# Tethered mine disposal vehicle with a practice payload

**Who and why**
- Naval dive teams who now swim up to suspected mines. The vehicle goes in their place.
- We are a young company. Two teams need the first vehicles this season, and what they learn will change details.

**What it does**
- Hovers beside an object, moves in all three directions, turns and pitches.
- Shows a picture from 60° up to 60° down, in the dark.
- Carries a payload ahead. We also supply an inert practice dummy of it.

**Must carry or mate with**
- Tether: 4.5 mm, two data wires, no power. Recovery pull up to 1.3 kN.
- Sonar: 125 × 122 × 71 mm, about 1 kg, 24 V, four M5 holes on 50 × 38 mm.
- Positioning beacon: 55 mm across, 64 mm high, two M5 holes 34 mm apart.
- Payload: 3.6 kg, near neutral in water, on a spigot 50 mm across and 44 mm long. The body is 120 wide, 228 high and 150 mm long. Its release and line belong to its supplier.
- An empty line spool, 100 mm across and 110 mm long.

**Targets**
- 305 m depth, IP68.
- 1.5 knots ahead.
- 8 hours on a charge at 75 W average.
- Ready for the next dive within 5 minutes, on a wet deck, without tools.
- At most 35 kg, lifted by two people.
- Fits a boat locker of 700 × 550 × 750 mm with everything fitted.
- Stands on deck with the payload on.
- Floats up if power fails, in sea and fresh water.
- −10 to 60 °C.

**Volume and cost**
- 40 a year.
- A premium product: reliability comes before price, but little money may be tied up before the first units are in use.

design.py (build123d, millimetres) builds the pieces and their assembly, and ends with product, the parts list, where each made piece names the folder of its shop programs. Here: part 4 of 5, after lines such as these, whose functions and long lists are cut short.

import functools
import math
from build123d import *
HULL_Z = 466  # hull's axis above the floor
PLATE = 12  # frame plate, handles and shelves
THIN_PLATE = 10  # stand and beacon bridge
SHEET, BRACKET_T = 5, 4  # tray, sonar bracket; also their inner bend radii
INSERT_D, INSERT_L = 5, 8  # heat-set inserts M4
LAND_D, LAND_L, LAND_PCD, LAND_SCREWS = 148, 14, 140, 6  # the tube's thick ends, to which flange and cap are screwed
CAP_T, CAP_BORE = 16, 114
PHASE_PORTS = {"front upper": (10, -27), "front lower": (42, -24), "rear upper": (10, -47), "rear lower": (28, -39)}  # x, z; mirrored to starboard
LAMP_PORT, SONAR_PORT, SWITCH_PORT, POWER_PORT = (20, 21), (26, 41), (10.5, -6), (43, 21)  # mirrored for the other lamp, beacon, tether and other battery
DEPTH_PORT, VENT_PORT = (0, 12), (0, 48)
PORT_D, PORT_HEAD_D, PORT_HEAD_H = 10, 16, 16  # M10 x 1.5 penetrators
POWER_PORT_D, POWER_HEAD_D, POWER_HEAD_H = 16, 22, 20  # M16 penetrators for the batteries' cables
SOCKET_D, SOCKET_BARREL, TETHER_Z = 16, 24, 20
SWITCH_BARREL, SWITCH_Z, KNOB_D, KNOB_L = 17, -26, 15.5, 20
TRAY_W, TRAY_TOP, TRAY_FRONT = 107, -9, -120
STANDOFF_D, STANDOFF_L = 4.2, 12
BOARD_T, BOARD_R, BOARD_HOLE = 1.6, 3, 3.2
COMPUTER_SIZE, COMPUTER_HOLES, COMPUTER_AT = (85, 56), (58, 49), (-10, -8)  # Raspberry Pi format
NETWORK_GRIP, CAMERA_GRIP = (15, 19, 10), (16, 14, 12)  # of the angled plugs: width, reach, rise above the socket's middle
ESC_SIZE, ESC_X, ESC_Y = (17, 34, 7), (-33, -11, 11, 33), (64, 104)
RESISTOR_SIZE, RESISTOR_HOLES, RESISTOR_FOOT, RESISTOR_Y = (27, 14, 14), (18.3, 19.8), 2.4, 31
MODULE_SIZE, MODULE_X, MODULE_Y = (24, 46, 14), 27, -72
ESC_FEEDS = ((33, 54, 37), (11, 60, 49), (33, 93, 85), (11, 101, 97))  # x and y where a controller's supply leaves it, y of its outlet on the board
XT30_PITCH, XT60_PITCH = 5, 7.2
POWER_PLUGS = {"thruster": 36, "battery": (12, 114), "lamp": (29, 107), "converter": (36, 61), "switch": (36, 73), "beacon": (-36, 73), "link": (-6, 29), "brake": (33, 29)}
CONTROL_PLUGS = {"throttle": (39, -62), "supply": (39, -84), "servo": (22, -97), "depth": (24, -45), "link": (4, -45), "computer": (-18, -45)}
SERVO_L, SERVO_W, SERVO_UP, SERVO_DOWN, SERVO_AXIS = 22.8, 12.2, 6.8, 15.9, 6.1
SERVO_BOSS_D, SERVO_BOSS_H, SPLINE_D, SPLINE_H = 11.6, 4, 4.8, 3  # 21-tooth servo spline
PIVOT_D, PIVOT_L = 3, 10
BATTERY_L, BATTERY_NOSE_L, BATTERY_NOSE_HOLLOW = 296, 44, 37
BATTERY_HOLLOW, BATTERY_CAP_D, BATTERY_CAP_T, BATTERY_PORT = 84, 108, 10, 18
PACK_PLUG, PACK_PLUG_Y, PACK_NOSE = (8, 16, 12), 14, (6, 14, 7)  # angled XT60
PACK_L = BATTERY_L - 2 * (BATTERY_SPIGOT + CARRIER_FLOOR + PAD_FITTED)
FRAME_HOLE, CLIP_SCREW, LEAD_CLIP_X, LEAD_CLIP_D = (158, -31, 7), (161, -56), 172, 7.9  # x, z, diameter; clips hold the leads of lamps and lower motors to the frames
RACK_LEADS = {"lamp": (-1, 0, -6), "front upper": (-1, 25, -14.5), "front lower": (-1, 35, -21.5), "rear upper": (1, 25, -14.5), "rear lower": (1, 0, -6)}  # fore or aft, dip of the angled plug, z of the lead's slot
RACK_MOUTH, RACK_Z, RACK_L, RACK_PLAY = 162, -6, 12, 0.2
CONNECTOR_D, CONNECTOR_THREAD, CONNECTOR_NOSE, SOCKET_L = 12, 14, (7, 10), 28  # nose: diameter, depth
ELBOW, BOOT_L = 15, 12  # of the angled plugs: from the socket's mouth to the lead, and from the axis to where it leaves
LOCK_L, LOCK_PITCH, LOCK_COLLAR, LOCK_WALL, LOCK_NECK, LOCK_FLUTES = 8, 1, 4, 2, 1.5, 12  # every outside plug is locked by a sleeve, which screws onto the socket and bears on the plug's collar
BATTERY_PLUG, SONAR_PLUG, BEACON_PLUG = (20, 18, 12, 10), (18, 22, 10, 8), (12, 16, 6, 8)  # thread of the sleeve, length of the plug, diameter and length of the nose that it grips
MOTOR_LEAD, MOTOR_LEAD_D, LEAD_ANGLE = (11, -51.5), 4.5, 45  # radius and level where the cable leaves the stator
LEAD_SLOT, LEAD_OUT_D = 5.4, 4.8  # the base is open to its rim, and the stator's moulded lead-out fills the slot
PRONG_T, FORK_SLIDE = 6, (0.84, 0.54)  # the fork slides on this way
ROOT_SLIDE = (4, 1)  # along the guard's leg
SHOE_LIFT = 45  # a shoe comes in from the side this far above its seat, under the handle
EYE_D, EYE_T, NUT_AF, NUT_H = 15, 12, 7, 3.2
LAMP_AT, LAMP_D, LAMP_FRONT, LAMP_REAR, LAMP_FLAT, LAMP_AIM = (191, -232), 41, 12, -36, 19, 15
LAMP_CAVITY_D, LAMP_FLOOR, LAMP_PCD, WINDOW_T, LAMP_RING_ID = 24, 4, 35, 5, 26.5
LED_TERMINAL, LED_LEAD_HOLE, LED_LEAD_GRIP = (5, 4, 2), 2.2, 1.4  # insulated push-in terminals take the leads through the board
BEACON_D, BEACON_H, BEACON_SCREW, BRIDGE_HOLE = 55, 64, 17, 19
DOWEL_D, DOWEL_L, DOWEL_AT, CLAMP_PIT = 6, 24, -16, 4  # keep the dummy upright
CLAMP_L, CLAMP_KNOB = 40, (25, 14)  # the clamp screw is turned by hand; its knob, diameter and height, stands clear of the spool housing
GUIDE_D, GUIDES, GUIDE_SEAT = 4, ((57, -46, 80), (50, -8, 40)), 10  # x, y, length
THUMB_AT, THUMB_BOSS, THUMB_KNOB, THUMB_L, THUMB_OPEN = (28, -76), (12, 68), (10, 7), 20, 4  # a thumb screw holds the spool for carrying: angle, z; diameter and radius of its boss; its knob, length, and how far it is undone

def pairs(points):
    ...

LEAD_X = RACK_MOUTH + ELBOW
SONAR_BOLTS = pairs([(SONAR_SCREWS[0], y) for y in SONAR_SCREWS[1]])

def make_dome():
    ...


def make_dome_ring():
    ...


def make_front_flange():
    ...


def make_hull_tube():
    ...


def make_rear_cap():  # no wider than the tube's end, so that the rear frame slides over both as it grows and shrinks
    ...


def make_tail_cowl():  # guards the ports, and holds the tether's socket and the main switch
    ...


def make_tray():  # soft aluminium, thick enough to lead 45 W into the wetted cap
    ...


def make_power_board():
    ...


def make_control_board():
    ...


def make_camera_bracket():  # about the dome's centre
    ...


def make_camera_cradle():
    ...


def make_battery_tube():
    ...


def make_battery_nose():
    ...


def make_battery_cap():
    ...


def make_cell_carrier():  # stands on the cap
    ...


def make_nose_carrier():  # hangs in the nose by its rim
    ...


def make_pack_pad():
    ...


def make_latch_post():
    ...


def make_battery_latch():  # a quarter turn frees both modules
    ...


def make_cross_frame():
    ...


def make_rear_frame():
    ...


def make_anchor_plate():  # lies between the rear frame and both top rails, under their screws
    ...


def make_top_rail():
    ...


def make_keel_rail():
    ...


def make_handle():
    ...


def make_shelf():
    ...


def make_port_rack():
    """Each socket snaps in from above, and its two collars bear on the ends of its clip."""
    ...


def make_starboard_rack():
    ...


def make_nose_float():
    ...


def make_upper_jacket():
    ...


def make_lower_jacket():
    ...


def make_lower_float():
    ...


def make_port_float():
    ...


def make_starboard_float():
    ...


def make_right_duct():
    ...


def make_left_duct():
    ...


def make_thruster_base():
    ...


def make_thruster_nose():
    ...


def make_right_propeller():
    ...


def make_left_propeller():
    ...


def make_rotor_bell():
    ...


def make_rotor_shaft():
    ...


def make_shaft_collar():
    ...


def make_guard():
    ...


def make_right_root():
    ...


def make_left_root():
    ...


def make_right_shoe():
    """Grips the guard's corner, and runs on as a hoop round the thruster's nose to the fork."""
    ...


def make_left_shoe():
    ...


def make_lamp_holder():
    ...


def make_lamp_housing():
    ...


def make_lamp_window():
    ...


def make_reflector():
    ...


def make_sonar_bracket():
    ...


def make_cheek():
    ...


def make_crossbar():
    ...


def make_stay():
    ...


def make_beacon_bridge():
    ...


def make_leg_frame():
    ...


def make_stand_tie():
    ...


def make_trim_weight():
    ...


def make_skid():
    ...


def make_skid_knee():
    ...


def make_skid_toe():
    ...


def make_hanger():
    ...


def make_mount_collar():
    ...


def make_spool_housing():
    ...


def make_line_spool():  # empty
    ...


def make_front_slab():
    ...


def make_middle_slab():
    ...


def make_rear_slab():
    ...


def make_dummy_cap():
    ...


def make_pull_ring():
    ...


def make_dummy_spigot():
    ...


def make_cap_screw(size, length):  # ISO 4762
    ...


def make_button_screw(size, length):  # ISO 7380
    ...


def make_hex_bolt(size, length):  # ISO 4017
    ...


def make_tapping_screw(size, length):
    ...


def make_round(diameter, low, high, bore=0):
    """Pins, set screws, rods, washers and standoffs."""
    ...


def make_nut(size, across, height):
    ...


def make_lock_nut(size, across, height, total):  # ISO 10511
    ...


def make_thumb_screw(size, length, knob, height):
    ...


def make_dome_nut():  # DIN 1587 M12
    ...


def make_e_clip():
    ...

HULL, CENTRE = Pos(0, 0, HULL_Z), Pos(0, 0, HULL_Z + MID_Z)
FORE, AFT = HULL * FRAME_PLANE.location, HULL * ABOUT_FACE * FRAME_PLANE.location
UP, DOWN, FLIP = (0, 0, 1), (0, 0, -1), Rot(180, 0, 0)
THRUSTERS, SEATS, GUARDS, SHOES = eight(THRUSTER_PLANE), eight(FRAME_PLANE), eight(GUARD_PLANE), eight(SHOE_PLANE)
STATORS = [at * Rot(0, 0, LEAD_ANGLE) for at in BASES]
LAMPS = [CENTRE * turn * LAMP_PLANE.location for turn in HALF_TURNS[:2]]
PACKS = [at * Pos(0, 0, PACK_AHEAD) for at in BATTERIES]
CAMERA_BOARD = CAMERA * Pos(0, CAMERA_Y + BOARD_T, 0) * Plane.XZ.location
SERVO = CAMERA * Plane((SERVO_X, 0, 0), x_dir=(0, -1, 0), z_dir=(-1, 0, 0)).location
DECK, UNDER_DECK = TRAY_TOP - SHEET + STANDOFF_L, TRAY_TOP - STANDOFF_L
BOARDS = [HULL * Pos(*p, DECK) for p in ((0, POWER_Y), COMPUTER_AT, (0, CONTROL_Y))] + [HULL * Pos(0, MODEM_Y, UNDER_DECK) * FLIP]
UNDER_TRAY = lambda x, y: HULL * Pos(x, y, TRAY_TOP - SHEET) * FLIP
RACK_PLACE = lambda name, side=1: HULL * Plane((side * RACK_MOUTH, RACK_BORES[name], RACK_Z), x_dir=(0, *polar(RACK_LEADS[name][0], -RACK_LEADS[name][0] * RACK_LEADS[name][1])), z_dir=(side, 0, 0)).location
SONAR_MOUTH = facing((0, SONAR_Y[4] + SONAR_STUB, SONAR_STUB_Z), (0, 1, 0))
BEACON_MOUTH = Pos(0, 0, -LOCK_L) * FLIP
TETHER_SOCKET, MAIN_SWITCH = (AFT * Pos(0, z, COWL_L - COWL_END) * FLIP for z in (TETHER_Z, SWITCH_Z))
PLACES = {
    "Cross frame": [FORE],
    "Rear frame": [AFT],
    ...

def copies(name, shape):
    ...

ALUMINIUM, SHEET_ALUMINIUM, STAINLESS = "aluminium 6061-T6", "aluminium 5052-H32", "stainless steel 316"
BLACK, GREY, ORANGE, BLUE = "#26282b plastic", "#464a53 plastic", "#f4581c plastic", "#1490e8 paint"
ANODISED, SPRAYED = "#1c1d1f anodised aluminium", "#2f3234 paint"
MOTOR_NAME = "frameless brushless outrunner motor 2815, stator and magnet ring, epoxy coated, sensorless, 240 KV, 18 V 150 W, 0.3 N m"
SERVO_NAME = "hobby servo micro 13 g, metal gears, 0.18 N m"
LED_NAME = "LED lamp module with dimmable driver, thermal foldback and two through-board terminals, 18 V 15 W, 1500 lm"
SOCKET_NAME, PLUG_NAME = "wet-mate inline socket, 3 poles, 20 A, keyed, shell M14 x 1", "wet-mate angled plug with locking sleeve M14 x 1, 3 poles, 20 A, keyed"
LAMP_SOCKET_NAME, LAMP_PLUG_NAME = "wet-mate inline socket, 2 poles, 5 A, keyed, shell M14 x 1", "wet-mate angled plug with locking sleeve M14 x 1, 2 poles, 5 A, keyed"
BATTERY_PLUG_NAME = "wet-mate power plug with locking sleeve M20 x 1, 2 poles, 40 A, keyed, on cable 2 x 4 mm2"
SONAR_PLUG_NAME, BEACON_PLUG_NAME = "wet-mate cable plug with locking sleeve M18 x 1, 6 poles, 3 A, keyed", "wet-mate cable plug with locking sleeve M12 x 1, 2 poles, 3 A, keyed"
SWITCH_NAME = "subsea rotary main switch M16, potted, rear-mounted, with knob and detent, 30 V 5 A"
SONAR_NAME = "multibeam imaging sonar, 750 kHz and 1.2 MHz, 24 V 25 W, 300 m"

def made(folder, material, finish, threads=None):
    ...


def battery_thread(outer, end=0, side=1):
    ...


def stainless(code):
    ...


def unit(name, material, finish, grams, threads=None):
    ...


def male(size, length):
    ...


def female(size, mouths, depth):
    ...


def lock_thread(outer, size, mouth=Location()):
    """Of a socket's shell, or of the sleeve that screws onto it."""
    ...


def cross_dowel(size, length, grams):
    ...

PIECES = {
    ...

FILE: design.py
    "Battery tube": made("battery_tube", ALUMINIUM, ANODISED, battery_thread(False, BATTERY_L / 2) + battery_thread(False, BATTERY_L / 2, -1)),
    "Battery cap": made("battery_cap", ALUMINIUM, ANODISED, battery_thread(True)),
    "Battery nose": made("battery_nose", ALUMINIUM, ANODISED, battery_thread(True)),
    "Lamp housing": made("lamp_housing", ALUMINIUM, ANODISED),
    "Crossbar": made("crossbar", ALUMINIUM, ANODISED),
    "Hanger": made("hanger", ALUMINIUM, ANODISED),
    "Mount collar": made("mount_collar", ALUMINIUM, "aluminium"),
    "Reflector": made("reflector", ALUMINIUM, "aluminium"),
    "Tray": made("tray", "aluminium 1050-H14", "aluminium"),
    "Sonar bracket": made("sonar_bracket", SHEET_ALUMINIUM, ANODISED),
    "Dome": made("dome", "acrylic", "clear"),
    "Lamp window": made("lamp_window", "acrylic", "clear"),
    "Guard": made("guard", "acetal (POM)", BLACK),
    "Dummy cap": made("dummy_cap", "acetal (POM)", BLACK),
    "Dummy spigot": made("dummy_spigot", "acetal (POM)", BLACK),
    "Nose float": made("nose_float", "foam", SPRAYED),
    "Upper jacket": made("upper_jacket", "foam", SPRAYED),
    "Lower jacket": made("lower_jacket", "foam", SPRAYED),
    "Lower float": made("lower_float", "foam", SPRAYED),
    "Port float": made("port_float", "foam", SPRAYED),
    "Starboard float": made("starboard_float", "foam", SPRAYED),
    "Right duct": made("right_duct", "PA12", BLACK),
    "Left duct": made("left_duct", "PA12", BLACK),
    "Thruster base": made("thruster_base", "PA12", BLACK),
    "Thruster nose": made("thruster_nose", "PA12", BLACK),
    "Tail cowl": made("tail_cowl", "PA12", BLACK),
    "Camera bracket": made("camera_bracket", "PA12", BLACK),
    "Camera cradle": made("camera_cradle", "PA12", BLACK),
    "Cell carrier": made("cell_carrier", "PA12", BLACK),
    "Nose carrier": made("nose_carrier", "PA12", BLACK),
    "Battery latch": made("battery_latch", "PA12", BLACK),
    "Latch post": made("latch_post", "acetal (POM)", BLACK),
    "Spool housing": made("spool_housing", "PA12", BLACK),
    "Line spool": made("line_spool", "PA12", BLACK),
    "Right root": made("right_root", "PA12", GREY),
    "Left root": made("left_root", "PA12", GREY),
    "Right shoe": made("right_shoe", "PA12", GREY),
    "Left shoe": made("left_shoe", "PA12", GREY),
    "Lamp holder": made("lamp_holder", "PA12", GREY),
    "Port rack": made("port_rack", "PA12", GREY),
    "Starboard rack": made("starboard_rack", "PA12", GREY),
    "Skid knee": made("skid_knee", "PA12", GREY),
    "Skid toe": made("skid_toe", "PA12", GREY),
    "Right propeller": made("right_propeller", "PA12", ORANGE),
    "Left propeller": made("left_propeller", "PA12", ORANGE),
    "Pull ring": made("pull_ring", "PA12", "#f2e230 plastic"),
    "Rotor bell": made("rotor_bell", "stainless steel 430", "black epoxy paint"),
    "Rotor shaft": made("rotor_shaft", STAINLESS, "stainless steel"),
    "Shaft collar": made("shaft_collar", STAINLESS, "stainless steel"),
    "Trim weight": made("trim_weight", STAINLESS, "stainless steel"),
    "Anchor plate": made("anchor_plate", STAINLESS, "stainless steel"),
    "Pack pad": made("pack_pad", "foam", "black rubber"),
    "Power board": made("power_board", "FR4", "green"),
    "Control board": made("control_board", "FR4", "green"),
    "Rail screw": stainless("ISO4762 M5x50"),
    "Frame screw": stainless("TAPPING 4.2x32"),
    "Handle screw": stainless("ISO7380 M6x40"),
    "Clip screw": stainless("ISO7380 M5x25"),
    "Flange screw": stainless("ISO4762 M4x16"),
    "Hull screw": stainless("ISO4762 M4x16"),
    "Anode screw": stainless("ISO4762 M5x16"),
    "Ring screw": stainless("ISO7380 M4x20"),
    "Nose screw": stainless("ISO4762 M4x30"),
    "Cowl screw": stainless("ISO4762 M4x20"),
    "Tray screw": stainless("ISO4762 M4x12"),
    "Board screw": stainless("ISO7380 M3x8"),
    "Computer screw": stainless("ISO7380 M2.5x8"),
    "Servo screw": stainless("TAPPING 2.2x9.5"),
    "Pull ring screw": stainless("TAPPING 2.2x9.5"),
    "Anchor screw": stainless("ISO4762 M10x35"),
    "Camera screw": stainless("TAPPING 2.2x6.5"),
    "Can screw": stainless("TAPPING 2.2x6.5"),
    "Spline screw": stainless("ISO4762 M2x6"),
    "Latch screw": stainless("ISO4017 M5x35"),
    "Rack screw": stainless("TAPPING 4.2x25"),
    "Lower float screw": stainless("TAPPING 4.2x38"),
    "Upper float screw": stainless("ISO4762 M4x35"),
    "Propeller screw, thread lock": stainless("ISO7380 M3x6"),
    "Cone screw": stainless("TAPPING 2.9x13"),
    "Duct screw": stainless("TAPPING 2.2x9.5"),
    "Fork screw, thread lock": stainless("ISO4762 M4x25"),
    "Hoop screw, thread lock": stainless("ISO4762 M4x35"),
    "Root screw": stainless("TAPPING 4.2x25"),
    "Shoe screw": stainless("TAPPING 4.2x25"),
    "Window screw": stainless("ISO4762 M2x10"),
    "Lamp pivot screw": stainless("ISO7380 M4x16"),
    "Holder screw": stainless("ISO7380 M4x16"),
    "Sonar screw": stainless("ISO4762 M5x12"),
    "Bracket screw": stainless("TAPPING 4.2x25"),
    "Cheek screw": stainless("ISO7380 M4x12"),
    "Crossbar screw": stainless("ISO7380 M4x20"),
    "Stay screw": stainless("TAPPING 4.2x25"),
    "Stay top screw": stainless("ISO7380 M4x25"),
    "Bridge screw": stainless("TAPPING 4.2x32"),
    "Beacon screw": stainless("ISO4762 M5x20"),
    "Weight screw": stainless("ISO7380 M8x40"),
    "Weight nut": stainless("ISO7040 M8"),
    "Latch nut": stainless("ISO7040 M5"),
    "Clip nut": stainless("ISO7040 M5"),
    "Stay nut": stainless("ISO10511 M4"),
    "Hanger nut": stainless("ISO10511 M4"),
    "Insert": stainless("INSERT M4x8"),
    "Socket nut": stainless("ISO4035 M16"),
    "Knee screw": stainless("TAPPING 4.2x16"),
    "Stand screw": stainless("TAPPING 4.2x32"),
    "Keel screw": stainless("ISO4762 M5x50"),
    "Hanger screw": stainless("ISO7380 M4x25"),
    "Mount screw": stainless("ISO4762 M5x30"),
    "Housing screw": stainless("TAPPING 4.2x32"),
    "Spool screw": stainless("TAPPING 4.2x16"),
    "Dummy tie screw": stainless("ISO4762 M12x140"),
    "Shaft clip": stainless("DIN6799 3.2"),
    "Collar set screw": stainless("ISO4026 M3x3"),
    "Clamp screw": unit("thumb screw M6 x 40, A4, with a fluted plastic knob 25 x 14", STAINLESS, "red plastic", 17, male(6, CLAMP_L)),
    "Dummy dowel": stainless("ISO2338 6x24"),
    "Dummy washer": stainless("ISO7089 M12"),
    "Fork nut": stainless("ISO4032 M4"),
    "Dummy dome nut": stainless("DIN1587 M12"),
    "Nose washer": stainless("ISO7089 M4"),
    "Mount washer": stainless("ISO7089 M5"),
    "Handle washer": stainless("ISO7089 M6"),
    "Anchor washer": stainless("ISO7089 M10"),
    "Dummy tie rod": stainless("ROD M6x180"),
    "Guide rod": stainless("ISO2338 4x80"),
    "Short guide rod": stainless("ISO2338 4x40"),
    "Tilt pin": stainless("ISO2338 3x10"),
    "Standoff": {"bought": "STANDOFF M3x12"},
    "Computer standoff": {"bought": "STANDOFF M2.5x12"},
    "Rail dowel": cross_dowel(5, PLATE, 5.8),
    "Handle dowel": cross_dowel(6, PLATE, 5.2),
    "Keel dowel": cross_dowel(5, THIN_PLATE, 4.6),
    "Hull O-ring": {"bought": "ORING 126x2.5", "material": "rubber NBR"},
    "Dome O-ring": {"bought": "ORING 116x2.5", "material": "rubber NBR"},
    "Battery O-ring": {"bought": "ORING 91x2.5", "material": "rubber NBR"},
    "Lamp O-ring": {"bought": "ORING 27x1.5", "material": "rubber NBR"},
    "Spool washer": unit("large washer 4.3 x 20 x 1.5, A4", "stainless steel 316", "stainless steel", 3.5),
    "Float washer": unit("large washer 4.3 x 16 x 1.5, A4", "stainless steel 316", "stainless steel", 2.2),
    "Float sleeve": unit("spacer sleeve 4.5 x 8 x 25, A4", "stainless steel 316", "stainless steel", 6.8),
    "Spool thumb screw": unit("thumb screw M4 x 20, A4, with a fluted plastic knob", "stainless steel 316", "red plastic", 2.8, male(4, THUMB_L)),
    "Eye washer": unit("large washer ISO7093 M10, 30 x 2.5, A4", "stainless steel 316", "stainless steel", 12.3),
    "Anchor sleeve": unit("spacer sleeve 10.5 x 16 x 12, A4", "stainless steel 316", "stainless steel", 11),
    "Tether eye": unit("eye nut DIN582 M10, 230 kg, A4", "stainless steel 316", "stainless steel", 90, female(10, [(0, 0, 0)], 10)),
    "Lead clip": unit("P-clip 7.9, black nylon, for M5", "pa66", BLACK, 0.9),
    "Anode": unit("zinc disc anode 22 x 8, for M5", "zinc", "zinc", 20),
    "Latch wave washer": unit("wave spring washer 5.3 x 11, free height 1.5, 80 N at 0.5", "stainless steel 316", "stainless steel", 0.2),
    "Lamp wave washer": unit("wave spring washer 4.3 x 9, free height 1.1, 60 N at 0.5", "stainless steel 316", "stainless steel", 0.1),
    "Shaft bush": unit("flanged plain bush 5 x 7 x 5, flange 11, plastic", "acetal (POM)", GREY, 0.2),
    "Motor stator": unit(MOTOR_NAME, "laminated steel and copper, potted", "copper", 52),
    "Motor magnet ring": unit(MOTOR_NAME, "neodymium, epoxy coated", BLACK, 16),
    "Penetrator": unit("potted cable penetrator M10 with O-ring, 950 m", "aluminium 7075-T6", ANODISED, 9, male(PORT_D, CAP_T - 1)),
    "Power penetrator": unit("potted cable penetrator M16 with O-ring, 950 m", "aluminium 7075-T6", ANODISED, 20, male(POWER_PORT_D, CAP_T - 1)),
    "Vent plug": unit("vacuum vent plug M10 with O-ring, hex socket", "aluminium 7075-T6", ANODISED, 10, male(PORT_D, CAP_T - 1)),
    "Main switch": unit(SWITCH_NAME, "stainless steel 316", "stainless steel", 36, male(SOCKET_D, SWITCH_BARREL)),
    "Switch knob": unit(SWITCH_NAME, "acetal (POM)", "red plastic", 5),
    "Depth sensor": unit("depth and temperature sensor 100 bar, I2C at 0x40, M10 with O-ring", "aluminium 7075-T6", ANODISED, 11, male(PORT_D, CAP_T - 1)),
    "Battery connector": unit("wet-mate power connector M16 with O-ring, 2 poles, 40 A, keyed, shell M20 x 1", "aluminium 7075-T6", ANODISED, 29,
                              male(POWER_PORT_D, BATTERY_CAP_T) + lock_thread(True, BATTERY_PLUG[0], Pos(0, 0, BATTERY_CAP_T + LOCK_L))),
    "Battery plug": unit(BATTERY_PLUG_NAME, "rubber CR", BLACK, 10),
    "Battery plug sleeve": unit(BATTERY_PLUG_NAME, "acetal (POM)", ORANGE, 3, lock_thread(False, BATTERY_PLUG[0])),
    "Sonar plug": unit(SONAR_PLUG_NAME, "rubber CR", BLACK, 7),
    "Sonar plug sleeve": unit(SONAR_PLUG_NAME, "acetal (POM)", BLACK, 2.7, lock_thread(False, SONAR_PLUG[0])),
    "Beacon plug": unit(BEACON_PLUG_NAME, "rubber CR", BLACK, 3),
    "Beacon plug sleeve": unit(BEACON_PLUG_NAME, "acetal (POM)", BLACK, 3, lock_thread(False, BEACON_PLUG[0])),
    "Pack plug": unit("angled power plug XT60, 2 poles, 30 A lasting, on cores of 4 mm2", "pa6", "yellow plastic", 5),
    "Network plug": unit("angled RJ45 plug, moulded on its patch lead", "pvc", "blue plastic", 5),
    "Camera plug": unit("angled USB-A plug, moulded on its lead", "pvc", BLACK, 5),
    "Relief valve": unit("pressure relief valve M10 with O-ring, 0.7 bar", "aluminium 7075-T6", ANODISED, 10, male(PORT_D, BATTERY_CAP_T)),
    "Lamp penetrator": unit("potted cable penetrator M6 with O-ring, 950 m", "aluminium 7075-T6", ANODISED, 3, male(6, 8)),
    "Tether socket": unit("wet-mate tether socket M16, 2 poles, keyed, rear-mounted", "stainless steel 316", "stainless steel", 45, male(SOCKET_D, SOCKET_BARREL)),
    "Lamp socket": unit(LAMP_SOCKET_NAME, "epoxy, glass-filled", BLACK, 4.5, lock_thread(True, CONNECTOR_THREAD)),
    "Lamp socket contact": unit(LAMP_SOCKET_NAME, "brass", "brass", 2.6),
    "Lamp plug": unit(LAMP_PLUG_NAME, "rubber CR", BLACK, 4),
    "Lamp plug contact": unit(LAMP_PLUG_NAME, "brass", "brass", 3.4),
    "Lamp plug sleeve": unit(LAMP_PLUG_NAME, "acetal (POM)", GREY, 2, lock_thread(False, CONNECTOR_THREAD)),
    "Lead socket": unit(SOCKET_NAME, "epoxy, glass-filled", BLACK, 4.5, lock_thread(True, CONNECTOR_THREAD)),
    "Socket contact": unit(SOCKET_NAME, "brass", "brass", 2.6),
    "Lead plug": unit(PLUG_NAME, "rubber CR", BLACK, 4),
    "Plug contact": unit(PLUG_NAME, "brass", "brass", 3.4),
    "Lead plug sleeve": unit(PLUG_NAME, "acetal (POM)", GREY, 2, lock_thread(False, CONNECTOR_THREAD)),
    "Cell pack": unit("lithium-ion battery pack 5S5P, 18 V 17.5 Ah, 315 Wh, with protection board, 30 A fuse and thermistor", "lithium-ion cells in shrink sleeve", "blue plastic", 1290),
    "Motor controller": unit("sensorless brushless motor controller (ESC), reversible, 7 to 26 V 30 A", "circuit board in shrink sleeve", "blue plastic", 16),
    "Brake resistor": unit("aluminium-housed wirewound resistor 1 ohm 25 W", "aluminium and ceramic", "aluminium", 14),
    "Logic converter": unit("DC-DC converter module 18 V to 5 V 6 A, potted", "potted module", BLACK, 28),
    "Sonar converter": unit("DC-DC converter module 18 V to 24 V 2 A, potted", "potted module", BLACK, 28),
    "Ethernet switch": unit("Ethernet switch module, 5 ports, 5 V 1 W", "potted module", BLACK, 18),
    "Computer": unit("single-board computer 85 x 56, holes 58 x 49 for M2.5, 5 V 6 W, with heat sink", "circuit board", "green", 55),
    "Tether modem": unit("two-wire Ethernet tether modem module, 5 V 2.5 W", "circuit board", "green", 28),
    "Camera": unit("low-light HD camera module 32 x 32 with wide lens, USB, 5 V 1 W", "circuit board and glass", BLACK, 17),
    "Tilt servo case": unit(SERVO_NAME, "pa6, glass-filled", BLACK, 12.7),
    "Tilt servo output": unit(SERVO_NAME, "brass", "brass", 0.7, female(2, [(0, 0, SERVO_UP + SERVO_BOSS_H + SPLINE_H)], -4.6)),
    "Servo horn": unit("servo horn, one arm, for the 21-tooth 4.8 spline", "pa6, glass-filled", BLACK, 0.2),
    "LED board": unit(LED_NAME, "aluminium-core circuit board", "white plastic", 2),
    "LED": unit(LED_NAME, "silicone and phosphor", "#e8e840 plastic", 0.3),
    "Sonar head": unit(SONAR_NAME, "polyurethane over piezo ceramic", BLACK, 330),
    "Sonar bezel": unit(SONAR_NAME, "aluminium 6061-T6", BLUE, 5),
    "Sonar band": unit(SONAR_NAME, "aluminium 6061-T6", BLUE, 115),
    "Sonar body": unit(SONAR_NAME, "aluminium 6061-T6", "aluminium", 530, female(5, [(*p, 0) for p in SONAR_BOLTS], 12) + lock_thread(True, SONAR_PLUG[0], SONAR_MOUTH)),
    "Beacon": unit("acoustic positioning beacon 55 x 64, 9 to 28 V 1 W, 300 m", "acetal and polyurethane", BLACK, 300, female(5, pairs([(BEACON_SCREW, 0, 0)]), 12) + lock_thread(True, BEACON_PLUG[0], BEACON_MOUTH)),
}

# ---- Names of copies, and steps of assembly
def each(name, *picks):
    return [f"{name}-{k + 1}" for k in picks or range(len(PLACES[name]))]


def one(name, pick=0):
    return each(name, pick)[0]


def handed_name(name, k):
    """The right-hand or left-hand piece of a station, and its number."""
    return ("Right " if k < 4 else "Left ") + name, k % 4


def point(at, local=(0, 0, 0)):
    return [round(v, 3) for v in (at * Pos(local)).position]


def way(at, local=UP):
    return [round(v, 5) for v in (at * Pos(local)).position - at.position]


def outward(at, travel):
    return [math.copysign(travel, at.position.X), 0, 0]


def run(first, count):
    return range(first * count, (first + 1) * count)


def put(name, *picks, travel=60, local=UP):
    """Copies come in along an axis of their own; those that come the same way share a step."""
    steps = {}
    for k in picks or range(len(PLACES[name])):
        steps.setdefault(tuple(way(PLACES[name][k], local)), []).append(one(name, k))
    return [{"put": names, "from": list(side), "travel": travel} for side, names in steps.items()]


def bring(names, side, travel):
    return [{"put": names, "from": list(side), "travel": travel}]


def first(*names):
    return [{"put": list(names)}]


def group(name, steps, side=None, travel=0):
    return [{"group": name, "steps": steps}, *(bring([f"@{name}"], side, travel) if side else first(f"@{name}"))]


def stretched(names):  # O-rings are stretched over their spigots, not opened
    return [{"put": [copy], "in_place": "opened"} for copy in names]


def plugged(plug, *contact, picks=(), travel=20):
    """A plug goes in with its locking sleeve."""
    return [step for k in picks or range(len(PLACES[plug])) for step in bring([one(name, k) for name in (plug, *contact, f"{plug} sleeve")], way(PLACES[plug][k]), travel)]


def racked(body, contact):
    """Sockets come in from the side, and snap down into the rack."""
    return [{"put": each(body, k) + each(contact, k), "path": [[0, 0, 15], outward(at, 120)]} for k, at in enumerate(PLACES[body])]


AHEAD, ASTERN, PORT, STARBOARD = (0, -1, 0), (0, 1, 0), (1, 0, 0), (-1, 0, 0)


def thruster_steps(k):
    axis = way(THRUSTERS[k])
    rotor = first(one("Rotor bell", k)) + put("Rotor shaft", k, local=DOWN) + put("Shaft clip", k, travel=10, local=STARBOARD) + put("Motor magnet ring", k, local=DOWN)
    return (first(one("Thruster base", k)) + put("Motor stator", k) + put("Shaft bush", *run(k, 2), travel=20) + group(f"rotor {k + 1}", rotor, axis, 60)
            + put("Shaft collar", k, local=DOWN) + put("Collar set screw", k, travel=8) + put(*handed_name("propeller", k)) + put("Propeller screw, thread lock", *run(k, 2), travel=20)
            + put("Thruster nose", k, local=DOWN) + put("Cone screw", *run(k, 2)) + put(*handed_name("duct", k), travel=110) + put("Duct screw", *run(k, 3), travel=20))


def thruster_fitting(k):
    slide = way(SEATS[k], (FORK_SLIDE[0], FORK_SLIDE[1] if k < 4 else -FORK_SLIDE[1], 0))
    return group(f"thruster {k + 1}", thruster_steps(k), slide, 120) + put("Fork nut", 2 * k + 1, local=DOWN, travel=15) + put("Fork screw, thread lock", k, travel=30)


def guard_fitting(k):
    stations = (k, k + 4)
    steps = first(one("Guard", k))
    for n in stations:
        steps += bring(each(*handed_name("root", n)), way(GUARDS[n], (-ROOT_SLIDE[0], -ROOT_SLIDE[1] if n < 4 else ROOT_SLIDE[1], 0)), 70) + put("Root screw", n)
    steps = group(f"guard {k + 1}", steps, way(SEATS[k]), 200)
    steps += put("Rail dowel", *[s for n in stations for s in run(n, 2)], travel=15) + put("Rail screw", *[s for n in stations for s in run(n, 2)])
    for n in stations:
        steps += [{"put": each(*handed_name("shoe", n)), "path": [way(GUARDS[n], (0, SHOE_LIFT if n < 4 else -SHOE_LIFT, 0)), outward(SHOES[n], 150)]}] + put("Shoe screw", n)
        steps += put("Fork nut", 2 * n, local=DOWN, travel=20) + put("Hoop screw, thread lock", n, travel=40)
    return steps


def lamp_fitting(k):
    steps = (first(one("Lamp housing", k)) + put("Lamp penetrator", *run(k, 2)) + bring(each("LED board", k) + each("LED", k), AHEAD, 30) + put("Reflector", k) + put("Lamp O-ring", k) + put("Lamp window", k)
             + put("Window screw", *run(k, 4)) + put("Lamp holder", k, travel=90, local=DOWN) + put("Lamp wave washer", k) + put("Lamp pivot screw", k))
    return group(f"lamp {k + 1}", steps, way(LAMPS[k]), 120) + put("Holder screw", *run(k, 2))


def battery_fitting(k):
    nose = first(one("Battery nose", k)) + stretched(each("Battery O-ring", 2 * k))
    cap = first(one("Battery cap", k)) + stretched(each("Battery O-ring", 2 * k + 1)) + put("Battery connector", k) + put("Relief valve", k)
    pack = first(one("Cell pack", k)) + put("Pack pad", *run(k, 2), local=DOWN) + put("Nose carrier", k, local=DOWN) + put("Cell carrier", k, local=DOWN) + put("Pack plug", k, travel=90)
    steps = cap + group(f"pack {k + 1}", pack, AHEAD, 50) + bring(each("Battery tube", k), AHEAD, 320) + group(f"battery nose {k + 1}", nose, AHEAD, 90)
    return group(f"battery {k + 1}", steps, ASTERN, 420) + plugged("Battery plug", picks=[k])


def flank_fitting(k):
    side = ("Port", "Starboard")[k]
    steps = (first(one("Shelf", k)) + put(f"{side} rack") + put("Rack screw", *run(k, 4), travel=30) + put("Insert", *run(k + 2, 2), travel=15) + put("Lower float", k) + put("Float sleeve", *run(k, 2))
             + put("Float washer", *run(k, 2)) + put("Lower float screw", *run(k, 2), travel=90))
    return group(f"{side.lower()} shelf", steps, ASTERN, 300)


def float_fitting(k):
    return put(f"{('Port', 'Starboard')[k]} float", travel=80) + put("Float sleeve", *run(k + 2, 2)) + put("Float washer", *run(k + 2, 2)) + put("Upper float screw", *run(k, 2), travel=80)

def assembly_order():
    stand = (first(one("Leg frame")) + bring(each("Stand tie"), ASTERN, 40) + put("Stand screw", 0, 1, 2, 3) + bring(each("Leg frame", 1), ASTERN, 40) + put("Stand screw", 4, 5, 6, 7)
             + bring(each("Skid"), AHEAD, 40) + put("Stand screw", 8, 9, 10, 11) + bring(each("Skid knee") + each("Skid toe"), AHEAD, 60) + put("Knee screw", travel=20) + put("Trim weight") + put("Weight screw")
             + put("Weight nut") + put("Hanger") + put("Hanger screw") + put("Hanger nut", travel=20))
    spool = (first(one("Spool housing")) + put("Guide rod") + put("Short guide rod") + bring(each("Line spool"), ASTERN, 150) + put("Spool washer") + put("Spool screw") + put("Can screw", travel=12)
             + put("Insert", 12, travel=15) + put("Spool thumb screw", travel=25))
    jacket = first(one("Hull tube")) + bring(each("Upper jacket"), UP, 100) + bring(each("Lower jacket"), DOWN, 100)
    front = (first(one("Cross frame")) + put("Insert", 0, 1, *run(2, 4), travel=15) + put("Lead clip", 0, 1) + put("Clip screw", 0, 1) + put("Clip nut", 0, 1)
             + group("flange", first(one("Front flange")) + stretched(each("Hull O-ring", 0, 1)), AHEAD, 40) + put("Flange screw"))
    rear = (first(one("Rear frame")) + put("Insert", 2, 3, travel=15) + put("Latch post") + put("Latch screw") + put("Anchor sleeve") + put("Anchor plate", local=DOWN) + put("Anchor washer") + put("Anchor screw")
            + put("Eye washer") + put("Tether eye") + put("Lead clip", 2, 3) + put("Clip screw", 2, 3) + put("Clip nut", 2, 3))
    frame = (bring(each("Keel rail"), UP, 80) + put("Keel dowel", travel=15) + put("Keel screw") + group("front frame", front, AHEAD, 60) + put("Frame screw", 2, 3)
             + group("jacketed tube", jacket, ASTERN, 320) + put("Hull screw", *run(0, LAND_SCREWS)) + bring(each("Top rail"), ASTERN, 300) + put("Frame screw", 0, 1)
             + flank_fitting(0) + put("Frame screw", 4, 6) + flank_fitting(1) + put("Frame screw", 5, 7) + group("rear frame", rear, ASTERN, 60) + put("Frame screw", *run(1, 8)))
    dome = put("Dome O-ring") + put("Dome") + put("Dome ring", travel=90) + put("Ring screw")
    camera = (first(one("Camera bracket")) + bring(each("Camera cradle"), AHEAD, 60) + group("servo", first(one("Tilt servo case"), one("Tilt servo output")) + put("Servo horn"), PORT, 50) + put("Servo screw") + put("Spline screw", travel=12)
              + put("Tilt pin", local=DOWN) + bring(each("Camera"), UP, 60) + put("Camera screw"))
    tray = (first(one("Tray")) + put("Standoff", local=DOWN) + put("Computer standoff", local=DOWN) + put("Motor controller") + put("Logic converter") + put("Ethernet switch") + put("Sonar converter")
            + put("Brake resistor") + put("Tether modem") + put("Board screw", 8, 9, 10, 11, 14, 15))
    tail = (first(one("Rear cap")) + stretched(each("Hull O-ring", 2, 3)) + put("Penetrator") + put("Power penetrator") + put("Vent plug") + put("Depth sensor") + put("Anode") + put("Anode screw")
            + group("tray", tray, AHEAD, 40) + put("Tray screw", travel=16) + put("Power board") + put("Computer") + put("Computer screw") + put("Control board") + group("camera", camera, AHEAD, 60)
            + put("Board screw", *range(8), 12, 13) + put("Network plug", travel=20, local=PORT) + put("Camera plug", travel=20, local=PORT))
    cowl = first(one("Tail cowl")) + put("Tether socket") + bring([one("Main switch"), one("Switch knob")], AHEAD, 60) + put("Socket nut", travel=40)
    sonar = first(one("Sonar bracket")) + bring([one(f"Sonar {part}") for part in ("head", "bezel", "band", "body")], UP, 100) + put("Sonar screw")
    beacon = first(one("Beacon bridge")) + put("Beacon") + put("Beacon screw") + plugged("Beacon plug")
    dummy = (first(one("Dummy spigot")) + put("Dummy dowel") + put("Dummy tie rod") + put("Dummy rear slab", travel=180) + put("Dummy middle slab", travel=130) + put("Dummy front slab", travel=80)
             + group("dummy cap", first(one("Dummy cap")) + put("Pull ring") + put("Pull ring screw"), AHEAD, 60) + put("Dummy washer") + put("Dummy tie screw", travel=160) + put("Dummy dome nut"))
    return (stand + group("spool", spool, AHEAD, 220) + put("Housing screw", travel=40) + put("Mount collar", travel=90) + put("Mount washer", travel=40) + put("Mount screw", travel=40) + frame + dome
            + group("electronics", tail, ASTERN, 420) + put("Hull screw", *run(1, LAND_SCREWS)) + racked("Lead socket", "Socket contact") + racked("Lamp socket", "Lamp socket contact")
            + float_fitting(0) + float_fitting(1) + bring(each("Handle"), UP, 100) + put("Handle dowel", travel=15) + put("Handle washer", travel=20) + put("Handle screw")
            + put("Nose float", travel=130) + put("Nose washer") + put("Nose screw") + group("cowl", cowl, ASTERN, 110) + put("Cowl screw")
            + [step for k in range(8) for step in thruster_fitting(k)] + [step for k in range(4) for step in guard_fitting(k)] + lamp_fitting(0) + lamp_fitting(1)
            + plugged("Lead plug", "Plug contact", travel=40) + plugged("Lamp plug", "Lamp plug contact", travel=40)
            + group("sonar", sonar, UP, 100) + put("Bracket screw") + plugged("Sonar plug") + group("beacon", beacon, UP, 100) + put("Bridge screw") + bring(each("Stay"), UP, 100) + put("Stay screw")
            + bring(each("Cheek"), UP, 130) + put("Cheek screw", travel=20) + bring(each("Crossbar"), AHEAD, 40) + put("Crossbar screw", travel=25) + put("Stay top screw") + put("Stay nut", travel=15)
            + group("dummy", dummy, AHEAD, 120) + put("Clamp screw", travel=30) + battery_fitting(0) + battery_fitting(1) + put("Battery latch") + put("Latch wave washer") + put("Latch nut"))


# ---- Leads. Terminals and corners count from the hull's centre; a terminal is a point, the way out of it, and how far the lead runs on into its fitting.
BEND = 3.2  # radius of a lead's bends, in diameters


def terminal(at, local=(0, 0, 0), out=UP, depth=0):
    return Vector(point(at, local)) - HULL.position, Vector(way(at, out)), depth


def port_at(port, side=1, inside=False, aside=(0, 0), head=PORT_HEAD_H):
    """The penetrator in this port of the rear cap."""
    at = AFT * Pos(-side * port[0], port[1], CAP_T)
    return terminal(at, (-aside[0], aside[1], 1 - CAP_T), DOWN) if inside else terminal(at, (0, 0, head), depth=head + CAP_T - 1)


def on_board(x, y, aside=0):
    return terminal(HULL, (x + aside, y, DECK + BOARD_T))


def under(x, y, size):
    return terminal(UNDER_TRAY(x, y), (0, 0, size[2]))


def esc_end(x, y, out):
    return terminal(HULL, (x, y + out[1] * ESC_SIZE[1] / 2, TRAY_TOP - SHEET - ESC_SIZE[2] / 2), out)


motor_at = lambda k: terminal(STATORS[k], (MOTOR_LEAD[0] + LEAD_OUT_D / 2, 0, MOTOR_LEAD[1]), PORT)
plug_at = lambda name, aside=0: terminal(RACK_PLACE(name), (BOOT_L, 0, ELBOW + aside), PORT)
dip_of = lambda name: (RACK_Z - RACK_LEADS[name][2]) / math.sin(math.radians(RACK_LEADS[name][1])) - BOOT_L  # from the plug down to the level of its slot
slot_of = lambda name, y, aside=0: (LEAD_X + aside, y, RACK_LEADS[name][2])
socket_at = lambda name: terminal(RACK_PLACE(name), (0, 0, -SOCKET_L), DOWN)
phases_at = lambda name, inside=False: port_at(PHASE_PORTS[name], 1, inside)
tail_of = lambda name, plug: terminal(PLACES[name][0], (0, 0, plug[1]))
module_at = lambda x, along: under(x, MODULE_Y + along, MODULE_SIZE)
computer_at = lambda name, grip: terminal(PLACES[name][0], (grip[1] / 2, 0, grip[2]))
modem_at = lambda x, y, height: terminal(BOARDS[3], (x, y, height))
servo_at = lambda aside: terminal(SERVO, (SERVO_AXIS - SERVO_L, 0, 3 - SERVO_DOWN - aside), STARBOARD)
throttle_at = lambda k: on_board(CONTROL_PLUGS["throttle"][0], CONTROL_PLUGS["throttle"][1] + 6 - 4 * k)
signal_at = lambda x, y: under(x, y - ESC_SIZE[1] / 2 + 2, ESC_SIZE)
feed_at = lambda k, pole: under(ESC_FEEDS[k][0], ESC_FEEDS[k][1] + 1.5 * pole, ESC_SIZE)
outlet_at = lambda k, pole: on_board(POWER_PLUGS["thruster"], ESC_FEEDS[k][2], pole * XT30_PITCH / 2)
inlet_at = lambda pole: on_board(*POWER_PLUGS["battery"], pole * XT60_PITCH / 2)
pack_at = lambda pole: terminal(PACKS[0], (PACK_PLUG[0] / 2, PACK_PLUG_Y + pole * XT60_PITCH / 2, 3 - PACK_L / 2 - PACK_PLUG[2]), PORT)
connector_at = lambda pole: terminal(PLACES["Battery connector"][0], (-3, 2.5 * pole, -BATTERY_CAP_T), DOWN)
resistor_at = lambda side: terminal(PLACES["Brake resistor"][0], (side * (RESISTOR_SIZE[0] / 2 + 8), 0, RESISTOR_SIZE[2] / 2), (side, 0, 0))
gland_at = lambda k: terminal(PLACES["Lamp penetrator"][k], (0, 0, 11), depth=11 + LAMP_FLOOR + BOARD_T + LED_LEAD_GRIP - LAMP_REAR)

# Diameter, colour, the two terminals, and the route: the run out of the first, the corners, the run into the second. Routes inside the hull
PAIRED_LEADS = [
    (MOTOR_LEAD_D, "black", motor_at(0), plug_at("front upper"), (50, (186, -108, -14.5), slot_of("front upper", -92), dip_of("front upper"))),  # front upper motor
    (MOTOR_LEAD_D, "black", motor_at(4), plug_at("front lower"), (50, (LEAD_CLIP_X, -131.2, -84), (LEAD_CLIP_X, -131.2, -21.5), slot_of("front lower", -96), dip_of("front lower"))),  # front lower motor, through the clip
    (MOTOR_LEAD_D, "black", motor_at(7), plug_at("rear upper"), (50, (186, 108, -14.5), slot_of("rear upper", 92), dip_of("rear upper"))),  # rear upper motor
    (MOTOR_LEAD_D, "black", motor_at(3), plug_at("rear lower"), (50, (LEAD_CLIP_X, 132.8, -84), (LEAD_CLIP_X, 132.8, -6), 22)),  # rear lower motor, through the clip
    (3, "black", socket_at("lamp"), port_at(LAMP_PORT), (18, (111, -30, -13), (111, 110, -12), (111, 164, -9), (78, 196, 3), (34, 196, 15), 13)),  # lamp to hull
    (4.5, "black", socket_at("front upper"), phases_at("front upper"), (21, (111, 10, -4), (111, 170, -4), (70, 208, -10), 26)),  # front upper to hull
    (4.5, "black", socket_at("front lower"), phases_at("front lower"), (16, (114, 36, -9), (116, 174, -9), (80, 197, -20), 16)),  # front lower to hull
    (4.5, "black", socket_at("rear upper"), phases_at("rear upper"), (16, (118, 62, -1), (118, 185, -2), (70, 214, -30), 30)),  # rear upper to hull
    (4.5, "black", socket_at("rear lower"), phases_at("rear lower"), (15, (122, 182, -9), (75, 203, -32), 20)),  # rear lower to hull
    (9.5, "black", tail_of("Battery plug", BATTERY_PLUG), port_at(POWER_PORT, head=POWER_HEAD_H), (31, 41)),  # battery to hull
    (4.2, "red", pack_at(1), connector_at(1), (23, (88, 78, -160), (36, 92, -160), (36, 108, -109), 36)),  # pack to connector, with a service loop
    (4.2, "black", pack_at(-1), connector_at(-1), (18, (83, 78, -155), (41, 92, -155), (41, 108, -114), 36)),  # its return
    (4.2, "red", port_at(POWER_PORT, 1, True, (2.4, 0)), inlet_at(1), (22, 24)),  # battery to board
    (4.2, "black", port_at(POWER_PORT, 1, True, (-2.4, 0)), inlet_at(-1), (18, 24)),  # its return
    (3.5, "blue", phases_at("front lower", True), esc_end(ESC_X[3], ESC_Y[1], ASTERN), (8, 8)),  # front lower phases
    (3.5, "blue", phases_at("front upper", True), esc_end(ESC_X[2], ESC_Y[1], ASTERN), (8, 8)),  # front upper phases
    (3.5, "blue", phases_at("rear lower", True), under(ESC_X[3], ESC_Y[0] + 11, ESC_SIZE), (52, 11)),  # rear lower phases
    (3.5, "blue", phases_at("rear upper", True), under(ESC_X[2], ESC_Y[0] + 11, ESC_SIZE), (25, 22)),  # rear upper phases
    (2.5, "red", feed_at(0, 1), outlet_at(0, 1), (9, (55, 42, -29), (56, 39, 20), 20)),  # outer front supply
    (2.5, "black", feed_at(0, -1), outlet_at(0, -1), (9, (55, 37, -29), (56, 34, 23), 25)),  # its return
    (2.5, "red", feed_at(1, 1), outlet_at(1, 1), (10, (55, 60, -30), (56, 51, 20), 20)),  # inner front supply
    (2.5, "black", feed_at(1, -1), outlet_at(1, -1), (10, (55, 56, -30), (56, 46, 23), 25)),  # its return
    (2.5, "red", feed_at(2, 1), outlet_at(2, 1), (9, (55, 90, -29), (56, 87, 20), 20)),  # outer rear supply
    (2.5, "black", feed_at(2, -1), outlet_at(2, -1), (9, (55, 85, -29), (56, 82, 23), 25)),  # its return
    (2.5, "red", feed_at(3, 1), outlet_at(3, 1), (10, (55, 103, -30), (56, 99, 20), 20)),  # inner rear supply
    (2.5, "black", feed_at(3, -1), outlet_at(3, -1), (10, (55, 99, -30), (56, 94, 23), 25)),  # its return
    (1.5, "white", signal_at(ESC_X[3], ESC_Y[0]), throttle_at(0), (6, (48, 10, -21), (58, -54, -12), (48, -56, 3), 13)),  # outer front throttle
    (1.5, "white", signal_at(ESC_X[2], ESC_Y[0]), throttle_at(1), (10, (46, 14, -24), (57, -56, -13), (49, -60, 2), 13)),  # inner front throttle
    (1.5, "white", signal_at(ESC_X[3], ESC_Y[1]), throttle_at(2), (14, (42, 40, -35), (48, 5, -26), (55, -64, -24), (55, -64, 13), 13)),  # outer rear throttle
    (1.5, "white", signal_at(ESC_X[2], ESC_Y[1]), throttle_at(3), (10, (22, 78, -35), (37, 40, -34), (46, 5, -29), (56, -65, -26), (54, -68, 2), 13)),  # inner rear throttle
    (2.5, "red", port_at(LAMP_PORT, 1, True), on_board(*POWER_PLUGS["lamp"]), (10, (26, 124, 11), 11)),  # lamp to board
]
SINGLE_LEADS = [
    (5, "black", tail_of("Sonar plug", SONAR_PLUG), port_at(SONAR_PORT), (25, (28, -5, 105), (32, 100, 110), (32, 170, 110), (28, 200, 75), 18)),  # sonar to hull
    (4, "black", tail_of("Beacon plug", BEACON_PLUG), port_at(SONAR_PORT, -1), (15, (-20, 75, 92), (-32, 112, 110), (-32, 170, 110), (-28, 198, 75), 16)),  # beacon to hull
    (4.5, "yellow", terminal(TETHER_SOCKET, (0, 0, 9)), port_at(SWITCH_PORT, -1), (16, (-1, 218, 68), (-33, 226, 68), (-34, 228, -62), (-3, 226, -62), 40)),  # tether to hull; its loop lets the cowl come off and lie aside
    (4, "black", terminal(MAIN_SWITCH, (0, 0, 9)), port_at(SWITCH_PORT), (14, (4, 220, -68), (33, 227, -68), (34, 228, 66), (5, 226, 66), 40)),  # main switch to hull, likewise
    (1.5, "red", port_at(SWITCH_PORT, 1, True, (1.25, 0)), on_board(*POWER_PLUGS["switch"], 1.25), (14, (6, 135, 42), (20, 110, 42), 30)),  # main switch, in
    (1.5, "black", port_at(SWITCH_PORT, 1, True, (-1.25, 0)), on_board(*POWER_PLUGS["switch"], -1.25), (14, (4, 135, 42), (18, 109, 42), 30)),  # main switch, out
    (2, "green", port_at(DEPTH_PORT, 1, True), on_board(*CONTROL_PLUGS["depth"]), (12, (0, 115, 22), (0, 90, 30), 28)),  # depth sensor
    (2.5, "red", port_at(SONAR_PORT, -1, True), on_board(*POWER_PLUGS["beacon"]), (20, 36)),  # beacon supply
    (3, "blue", port_at(SONAR_PORT, 1, True, (1.5, 0)), module_at(6, 14), (32, (55, 112, 24), (56, 112, -30), (20, 105, -50), (8, 60, -50), 18)),  # sonar data
    (2.5, "red", port_at(SONAR_PORT, 1, True, (-1.5, 0)), module_at(-MODULE_X, 14), (9, (-4, 140, 38), (-3, 134, -44), (-3, 90, -50), (-22, 40, -44), 16)),  # sonar supply
    (2.5, "yellow", port_at(SWITCH_PORT, -1, True), modem_at(0, 18, 12), (14, (2, 131, -14), (1, 120, -40), 10)),  # tether to modem
    (3, "blue", modem_at(12, -4, 8), module_at(-6, 14), (12, 16)),  # modem data
    (3, "blue", computer_at("Network plug", NETWORK_GRIP), module_at(0, -4), (11, (56, -8, 25), (56, -18, -28), (36, -50, -45), 13)),  # computer data
    (2.5, "red", on_board(*POWER_PLUGS["converter"]), module_at(MODULE_X, 14), (20, (56, 63, 20), (56, 66, -28), (36, 50, -43), (32, 10, -41), 11)),  # logic converter feed
    (2.5, "red", on_board(-POWER_PLUGS["converter"][0], POWER_PLUGS["converter"][1]), module_at(-MODULE_X - 6, 2), (20, (-56, 63, 20), (-56, 66, -28), (-36, 50, -43), (-36, 10, -40), 11)),  # sonar converter feed
    (2.5, "red", module_at(MODULE_X + 4, -12), on_board(*CONTROL_PLUGS["supply"]), (10, (55, -86, -33), (57, -88, 18), 17)),  # logic supply
    (2, "red", module_at(MODULE_X - 4, -17), module_at(0, -17), (8, 8)),  # Ethernet switch supply
    (2, "red", module_at(MODULE_X - 6, 4), modem_at(-16, -8, 8), (12, 11)),  # modem supply
    (2, "white", on_board(*POWER_PLUGS["brake"], XT30_PITCH / 2), resistor_at(1), (18, (56, 26, 18), (56, 27, -24), 14)),  # brake resistor
    (2, "white", on_board(*POWER_PLUGS["brake"], -XT30_PITCH / 2), resistor_at(-1), (21, (56, 22, 20), (56, 21, -28), (30, 20, -38), (-29, 24, -37), 7)),  # its return
    (3, "black", on_board(*CONTROL_PLUGS["computer"]), terminal(BOARDS[1], (CONTROL_PLUGS["computer"][0] - COMPUTER_AT[0], 23.5, 10)), (24, 14)),  # computer supply and serial
    (2.5, "grey", on_board(*CONTROL_PLUGS["link"]), on_board(*POWER_PLUGS["link"]), (22, 22)),  # board link
    (1.2, "brown", servo_at(-1.5), on_board(*CONTROL_PLUGS["servo"], -2), (14, (36, -145, 22), 22)),  # servo return
    (1.2, "red", servo_at(0), on_board(*CONTROL_PLUGS["servo"], 0), (14, (38, -145, 22), 22)),  # servo supply
    (1.2, "orange", servo_at(1.5), on_board(*CONTROL_PLUGS["servo"], 2), (14, (40, -145, 22), 22)),  # servo pulse
]
LAMP_LEADS = [
    (2, "black", gland_at(0), plug_at("lamp", 1.2), (12, (181, -150, -64), (LEAD_CLIP_X + 1.2, -134.9, -70), (LEAD_CLIP_X + 1.2, -134.9, -6), 22)),  # lamp supply, through the clip
    (2, "black", gland_at(1), plug_at("lamp", -1.2), (12, (181, -150, -69), (LEAD_CLIP_X - 1.2, -134.9, -77), (LEAD_CLIP_X - 1.2, -134.9, -6), 22)),  # its return
]
CAMERA_LEAD = (2.5, "black", terminal(CAMERA_BOARD, out=DOWN), computer_at("Camera plug", CAMERA_GRIP), (16, (-14, -160, 0), (-3, -143, 0), (0, -122, 0), (0, -100, 34), 16))


def cable(diameter, colour, start, end, route, side=1, body="hull"):
    """Straight runs and even bends from terminal to terminal; the first terminal lies on that body."""
    corners = [start[0], start[0] + start[1] * route[0], *map(Vector, route[1:-1]), end[0] + end[1] * route[-1], end[0]]
    marks = [(start[0], start[1])]
    for before, corner, after in zip(corners, corners[1:], corners[2:]):
        into, out = (corner - before).normalized(), (after - corner).normalized()
        if into.get_angle(out) > 2:
            reach = BEND * diameter * math.tan(math.radians(into.get_angle(out)) / 2)
            marks += [(corner - into * reach, into), (corner + out * reach, out)]
    marks.append((end[0], -end[1]))
    marks = [mark for mark, ahead in zip(marks[:-1], marks[1:]) if mark is marks[0] or (ahead[0] - mark[0]).length > 0.1] + marks[-1:]
    inner, outer = [[(tip - out * depth, sense * out)] if depth else [] for (tip, out, depth), sense in ((start, 1), (end, -1))]
    through = [["hull" if k > len(inner) else body, [round(side * p.X, 2), round(p.Y, 2), round(p.Z + HULL_Z, 2)], [round(side * v.X, 4), round(v.Y, 4), round(v.Z, 4)]] for k, (p, v) in enumerate(inner + marks + outer)]
    return {"d": diameter, "finish": f"{colour} rubber", "through": through}


if __name__ == "__main__":
    assembly = Compound(children=[
        *copies("Cross frame", make_cross_frame()),  # Cross frame
        *copies("Rear frame", make_rear_frame()),  # Rear frame
        *copies("Top rail", make_top_rail()),  # Top rail
        *copies("Keel rail", make_keel_rail()),  # Keel rail
        *copies("Handle", make_handle()),  # Handle
        *copies("Shelf", make_shelf()),  # Shelf
        *copies("Cheek", make_cheek()),  # Cheek
        *copies("Stay", make_stay()),  # Stay
        *copies("Beacon bridge", make_beacon_bridge()),  # Beacon bridge
        *copies("Leg frame", make_leg_frame()),  # Leg frame
        *copies("Stand tie", make_stand_tie()),  # Stand tie
        *copies("Skid", make_skid()),  # Skid
        *copies("Dummy rear slab", make_rear_slab()),  # Dummy rear slab
        *copies("Dummy middle slab", make_middle_slab()),  # Dummy middle slab
        *copies("Dummy front slab", make_front_slab()),  # Dummy front slab
        *copies("Hull tube", make_hull_tube()),  # Hull tube
        *copies("Front flange", make_front_flange()),  # Front flange
        *copies("Dome ring", make_dome_ring()),  # Dome ring
        *copies("Rear cap", make_rear_cap()),  # Rear cap
        *copies("Battery tube", make_battery_tube()),  # Battery tube
        *copies("Battery cap", make_battery_cap()),  # Battery cap
        *copies("Battery nose", make_battery_nose()),  # Battery nose
        *copies("Lamp housing", make_lamp_housing()),  # Lamp housing
        *copies("Crossbar", make_crossbar()),  # Crossbar
        *copies("Hanger", make_hanger()),  # Hanger
        *copies("Mount collar", make_mount_collar()),  # Mount collar
        *copies("Reflector", make_reflector()),  # Reflector
        *copies("Tray", make_tray()),  # Tray
        *copies("Sonar bracket", make_sonar_bracket()),  # Sonar bracket
        *copies("Dome", make_dome()),  # Dome
        *copies("Lamp window", make_lamp_window()),  # Lamp window
        *copies("Guard", make_guard()),  # Guard
        *copies("Dummy cap", make_dummy_cap()),  # Dummy cap
        *copies("Dummy spigot", make_dummy_spigot()),  # Dummy spigot
        *copies("Nose float", make_nose_float()),  # Nose float
        *copies("Upper jacket", make_upper_jacket()),  # Upper jacket
        *copies("Lower jacket", make_lower_jacket()),  # Lower jacket
        *copies("Lower float", make_lower_float()),  # Lower float
        *copies("Port float", make_port_float()),  # Port float
        *copies("Starboard float", make_starboard_float()),  # Starboard float
        *copies("Right duct", make_right_duct()),  # Right duct
        *copies("Left duct", make_left_duct()),  # Left duct
        *copies("Thruster base", make_thruster_base()),  # Thruster base
        *copies("Thruster nose", make_thruster_nose()),  # Thruster nose
        *copies("Tail cowl", make_tail_cowl()),  # Tail cowl
        *copies("Camera bracket", make_camera_bracket()),  # Camera bracket
        *copies("Camera cradle", make_camera_cradle()),  # Camera cradle
        *copies("Cell carrier", make_cell_carrier()),  # Cell carrier
        *copies("Nose carrier", make_nose_carrier()),  # Nose carrier
        *copies("Battery latch", make_battery_latch()),  # Battery latch
        *copies("Latch post", make_latch_post()),  # Latch post
        *copies("Spool housing", make_spool_housing()),  # Spool housing
        *copies("Line spool", make_line_spool()),  # Line spool
        *copies("Right root", make_right_root()),  # Right root
        *copies("Left root", make_left_root()),  # Left root
        *copies("Right shoe", make_right_shoe()),  # Right shoe
        *copies("Left shoe", make_left_shoe()),  # Left shoe
        *copies("Lamp holder", make_lamp_holder()),  # Lamp holder
        *copies("Port rack", make_port_rack()),  # Port rack
        *copies("Starboard rack", make_starboard_rack()),  # Starboard rack
        *copies("Skid knee", make_skid_knee()),  # Skid knee
        *copies("Skid toe", make_skid_toe()),  # Skid toe
        *copies("Right propeller", make_right_propeller()),  # Right propeller
        *copies("Left propeller", make_left_propeller()),  # Left propeller
        *copies("Pull ring", make_pull_ring()),  # Pull ring
        *copies("Rotor bell", make_rotor_bell()),  # Rotor bell
        *copies("Rotor shaft", make_rotor_shaft()),  # Rotor shaft
        *copies("Shaft collar", make_shaft_collar()),  # Shaft collar
        *copies("Trim weight", make_trim_weight()),  # Trim weight
        *copies("Anchor plate", make_anchor_plate()),  # Anchor plate
        *copies("Pack pad", make_pack_pad()),  # Pack pad
        *copies("Power board", make_power_board()),  # Power board
        *copies("Control board", make_control_board()),  # Control board
        *copies("Rail screw", make_cap_screw(5, 50)),  # Rail screw
        *copies("Frame screw", make_tapping_screw(4.2, 32)),  # Frame screw
        *copies("Handle screw", make_button_screw(6, 40)),  # Handle screw
        *copies("Clip screw", make_button_screw(5, 25)),  # Clip screw
        *copies("Flange screw", make_cap_screw(4, 16)),  # Flange screw
        *copies("Hull screw", make_cap_screw(4, 16)),  # Hull screw
        *copies("Anode screw", make_cap_screw(5, 16)),  # Anode screw
        *copies("Ring screw", make_button_screw(4, 20)),  # Ring screw
        *copies("Nose screw", make_cap_screw(4, 30)),  # Nose screw
        *copies("Cowl screw", make_cap_screw(4, 20)),  # Cowl screw
        *copies("Tray screw", make_cap_screw(4, 12)),  # Tray screw
        *copies("Board screw", make_button_screw(3, 8)),  # Board screw
        *copies("Computer screw", make_button_screw(2.5, 8)),  # Computer screw
        *copies("Servo screw", make_tapping_screw(2.2, 9.5)),  # Servo screw
        *copies("Pull ring screw", make_tapping_screw(2.2, 9.5)),  # Pull ring screw
        *copies("Anchor screw", make_cap_screw(10, 35)),  # Anchor screw
        *copies("Camera screw", make_tapping_screw(2.2, 6.5)),  # Camera screw
        *copies("Can screw", make_tapping_screw(2.2, 6.5)),  # Can screw
        *copies("Spline screw", make_cap_screw(2, 6)),  # Spline screw
        *copies("Latch screw", make_hex_bolt(5, 35)),  # Latch screw
        *copies("Rack screw", make_tapping_screw(4.2, 25)),  # Rack screw
        *copies("Lower float screw", make_tapping_screw(4.2, 38)),  # Lower float screw
        *copies("Upper float screw", make_cap_screw(4, 35)),  # Upper float screw
        *copies("Propeller screw, thread lock", make_button_screw(3, 6)),  # Propeller screw, thread lock
        *copies("Cone screw", make_tapping_screw(2.9, 13)),  # Cone screw
        *copies("Duct screw", make_tapping_screw(2.2, 9.5)),  # Duct screw
        *copies("Fork screw, thread lock", make_cap_screw(4, 25)),  # Fork screw, thread lock
        *copies("Hoop screw, thread lock", make_cap_screw(4, 35)),  # Hoop screw, thread lock
        *copies("Root screw", make_tapping_screw(4.2, 25)),  # Root screw
        *copies("Shoe screw", make_tapping_screw(4.2, 25)),  # Shoe screw
        *copies("Window screw", make_cap_screw(2, 10)),  # Window screw
        *copies("Lamp pivot screw", make_button_screw(4, 16)),  # Lamp pivot screw
        *copies("Holder screw", make_button_screw(4, 16)),  # Holder screw
        *copies("Sonar screw", make_cap_screw(5, 12)),  # Sonar screw
        *copies("Bracket screw", make_tapping_screw(4.2, 25)),  # Bracket screw
        *copies("Cheek screw", make_button_screw(4, 12)),  # Cheek screw
        *copies("Crossbar screw", make_button_screw(4, 20)),  # Crossbar screw
        *copies("Stay screw", make_tapping_screw(4.2, 25)),  # Stay screw
        *copies("Stay top screw", make_button_screw(4, 25)),  # Stay top screw
        *copies("Bridge screw", make_tapping_screw(4.2, 32)),  # Bridge screw
        *copies("Beacon screw", make_cap_screw(5, 20)),  # Beacon screw
        *copies("Weight screw", make_button_screw(8, 40)),  # Weight screw
        *copies("Weight nut", make_lock_nut(8, 13, 6.8, 9.2)),  # Weight nut
        *copies("Latch nut", make_lock_nut(5, 8, 4.7, 6.2)),  # Latch nut
        *copies("Clip nut", make_lock_nut(5, 8, 4.7, 6.2)),  # Clip nut
        *copies("Stay nut", make_lock_nut(4, NUT_AF, NUT_H, 5)),  # Stay nut
        *copies("Hanger nut", make_lock_nut(4, NUT_AF, NUT_H, 5)),  # Hanger nut
        *copies("Insert", make_round(INSERT_D, -INSERT_L, 0, 4)),  # Insert
        *copies("Socket nut", make_nut(SOCKET_D, 24, 8)),  # Socket nut
        *copies("Knee screw", make_tapping_screw(4.2, 16)),  # Knee screw
        *copies("Stand screw", make_tapping_screw(4.2, 32)),  # Stand screw
        *copies("Keel screw", make_cap_screw(5, 50)),  # Keel screw
        *copies("Hanger screw", make_button_screw(4, 25)),  # Hanger screw
        *copies("Mount screw", make_cap_screw(5, 30)),  # Mount screw
        *copies("Housing screw", make_tapping_screw(4.2, 32)),  # Housing screw
        *copies("Spool screw", make_tapping_screw(4.2, 16)),  # Spool screw
        *copies("Dummy tie screw", make_cap_screw(12, 140)),  # Dummy tie screw
        *copies("Shaft clip", make_e_clip()),  # Shaft clip
        *copies("Collar set screw", make_round(3, -3, 0)),  # Collar set screw
        *copies("Clamp screw", make_thumb_screw(6, CLAMP_L, *CLAMP_KNOB)),  # Clamp screw
        *copies("Dummy dowel", make_round(DOWEL_D, 0, DOWEL_L)),  # Dummy dowel
        *copies("Dummy washer", make_round(24, 0, 2.5, 13)),  # Dummy washer
        *copies("Fork nut", make_nut(4, NUT_AF, NUT_H)),  # Fork nut
        *copies("Dummy dome nut", make_dome_nut()),  # Dummy dome nut
        *copies("Nose washer", make_round(9, 0, 0.8, 4.3)),  # Nose washer
        *copies("Mount washer", make_round(10, 0, 1, 5.3)),  # Mount washer
        *copies("Handle washer", make_round(12, 0, 1.6, 6.4)),  # Handle washer
        *copies("Anchor washer", make_round(20, 0, 2, 10.5)),  # Anchor washer
        *copies("Dummy tie rod", make_round(6, -180, 0)),  # Dummy tie rod
        *copies("Guide rod", make_round(GUIDE_D, 0, GUIDES[0][2])),  # Guide rod
        *copies("Short guide rod", make_round(GUIDE_D, 0, GUIDES[1][2])),  # Short guide rod
        *copies("Tilt pin", make_round(PIVOT_D, 0, PIVOT_L)),  # Tilt pin
        *copies("Standoff", make_round(STANDOFF_D, 0, STANDOFF_L, 3)),  # Standoff
        *copies("Computer standoff", make_round(STANDOFF_D, 0, STANDOFF_L, 2.5)),  # Computer standoff
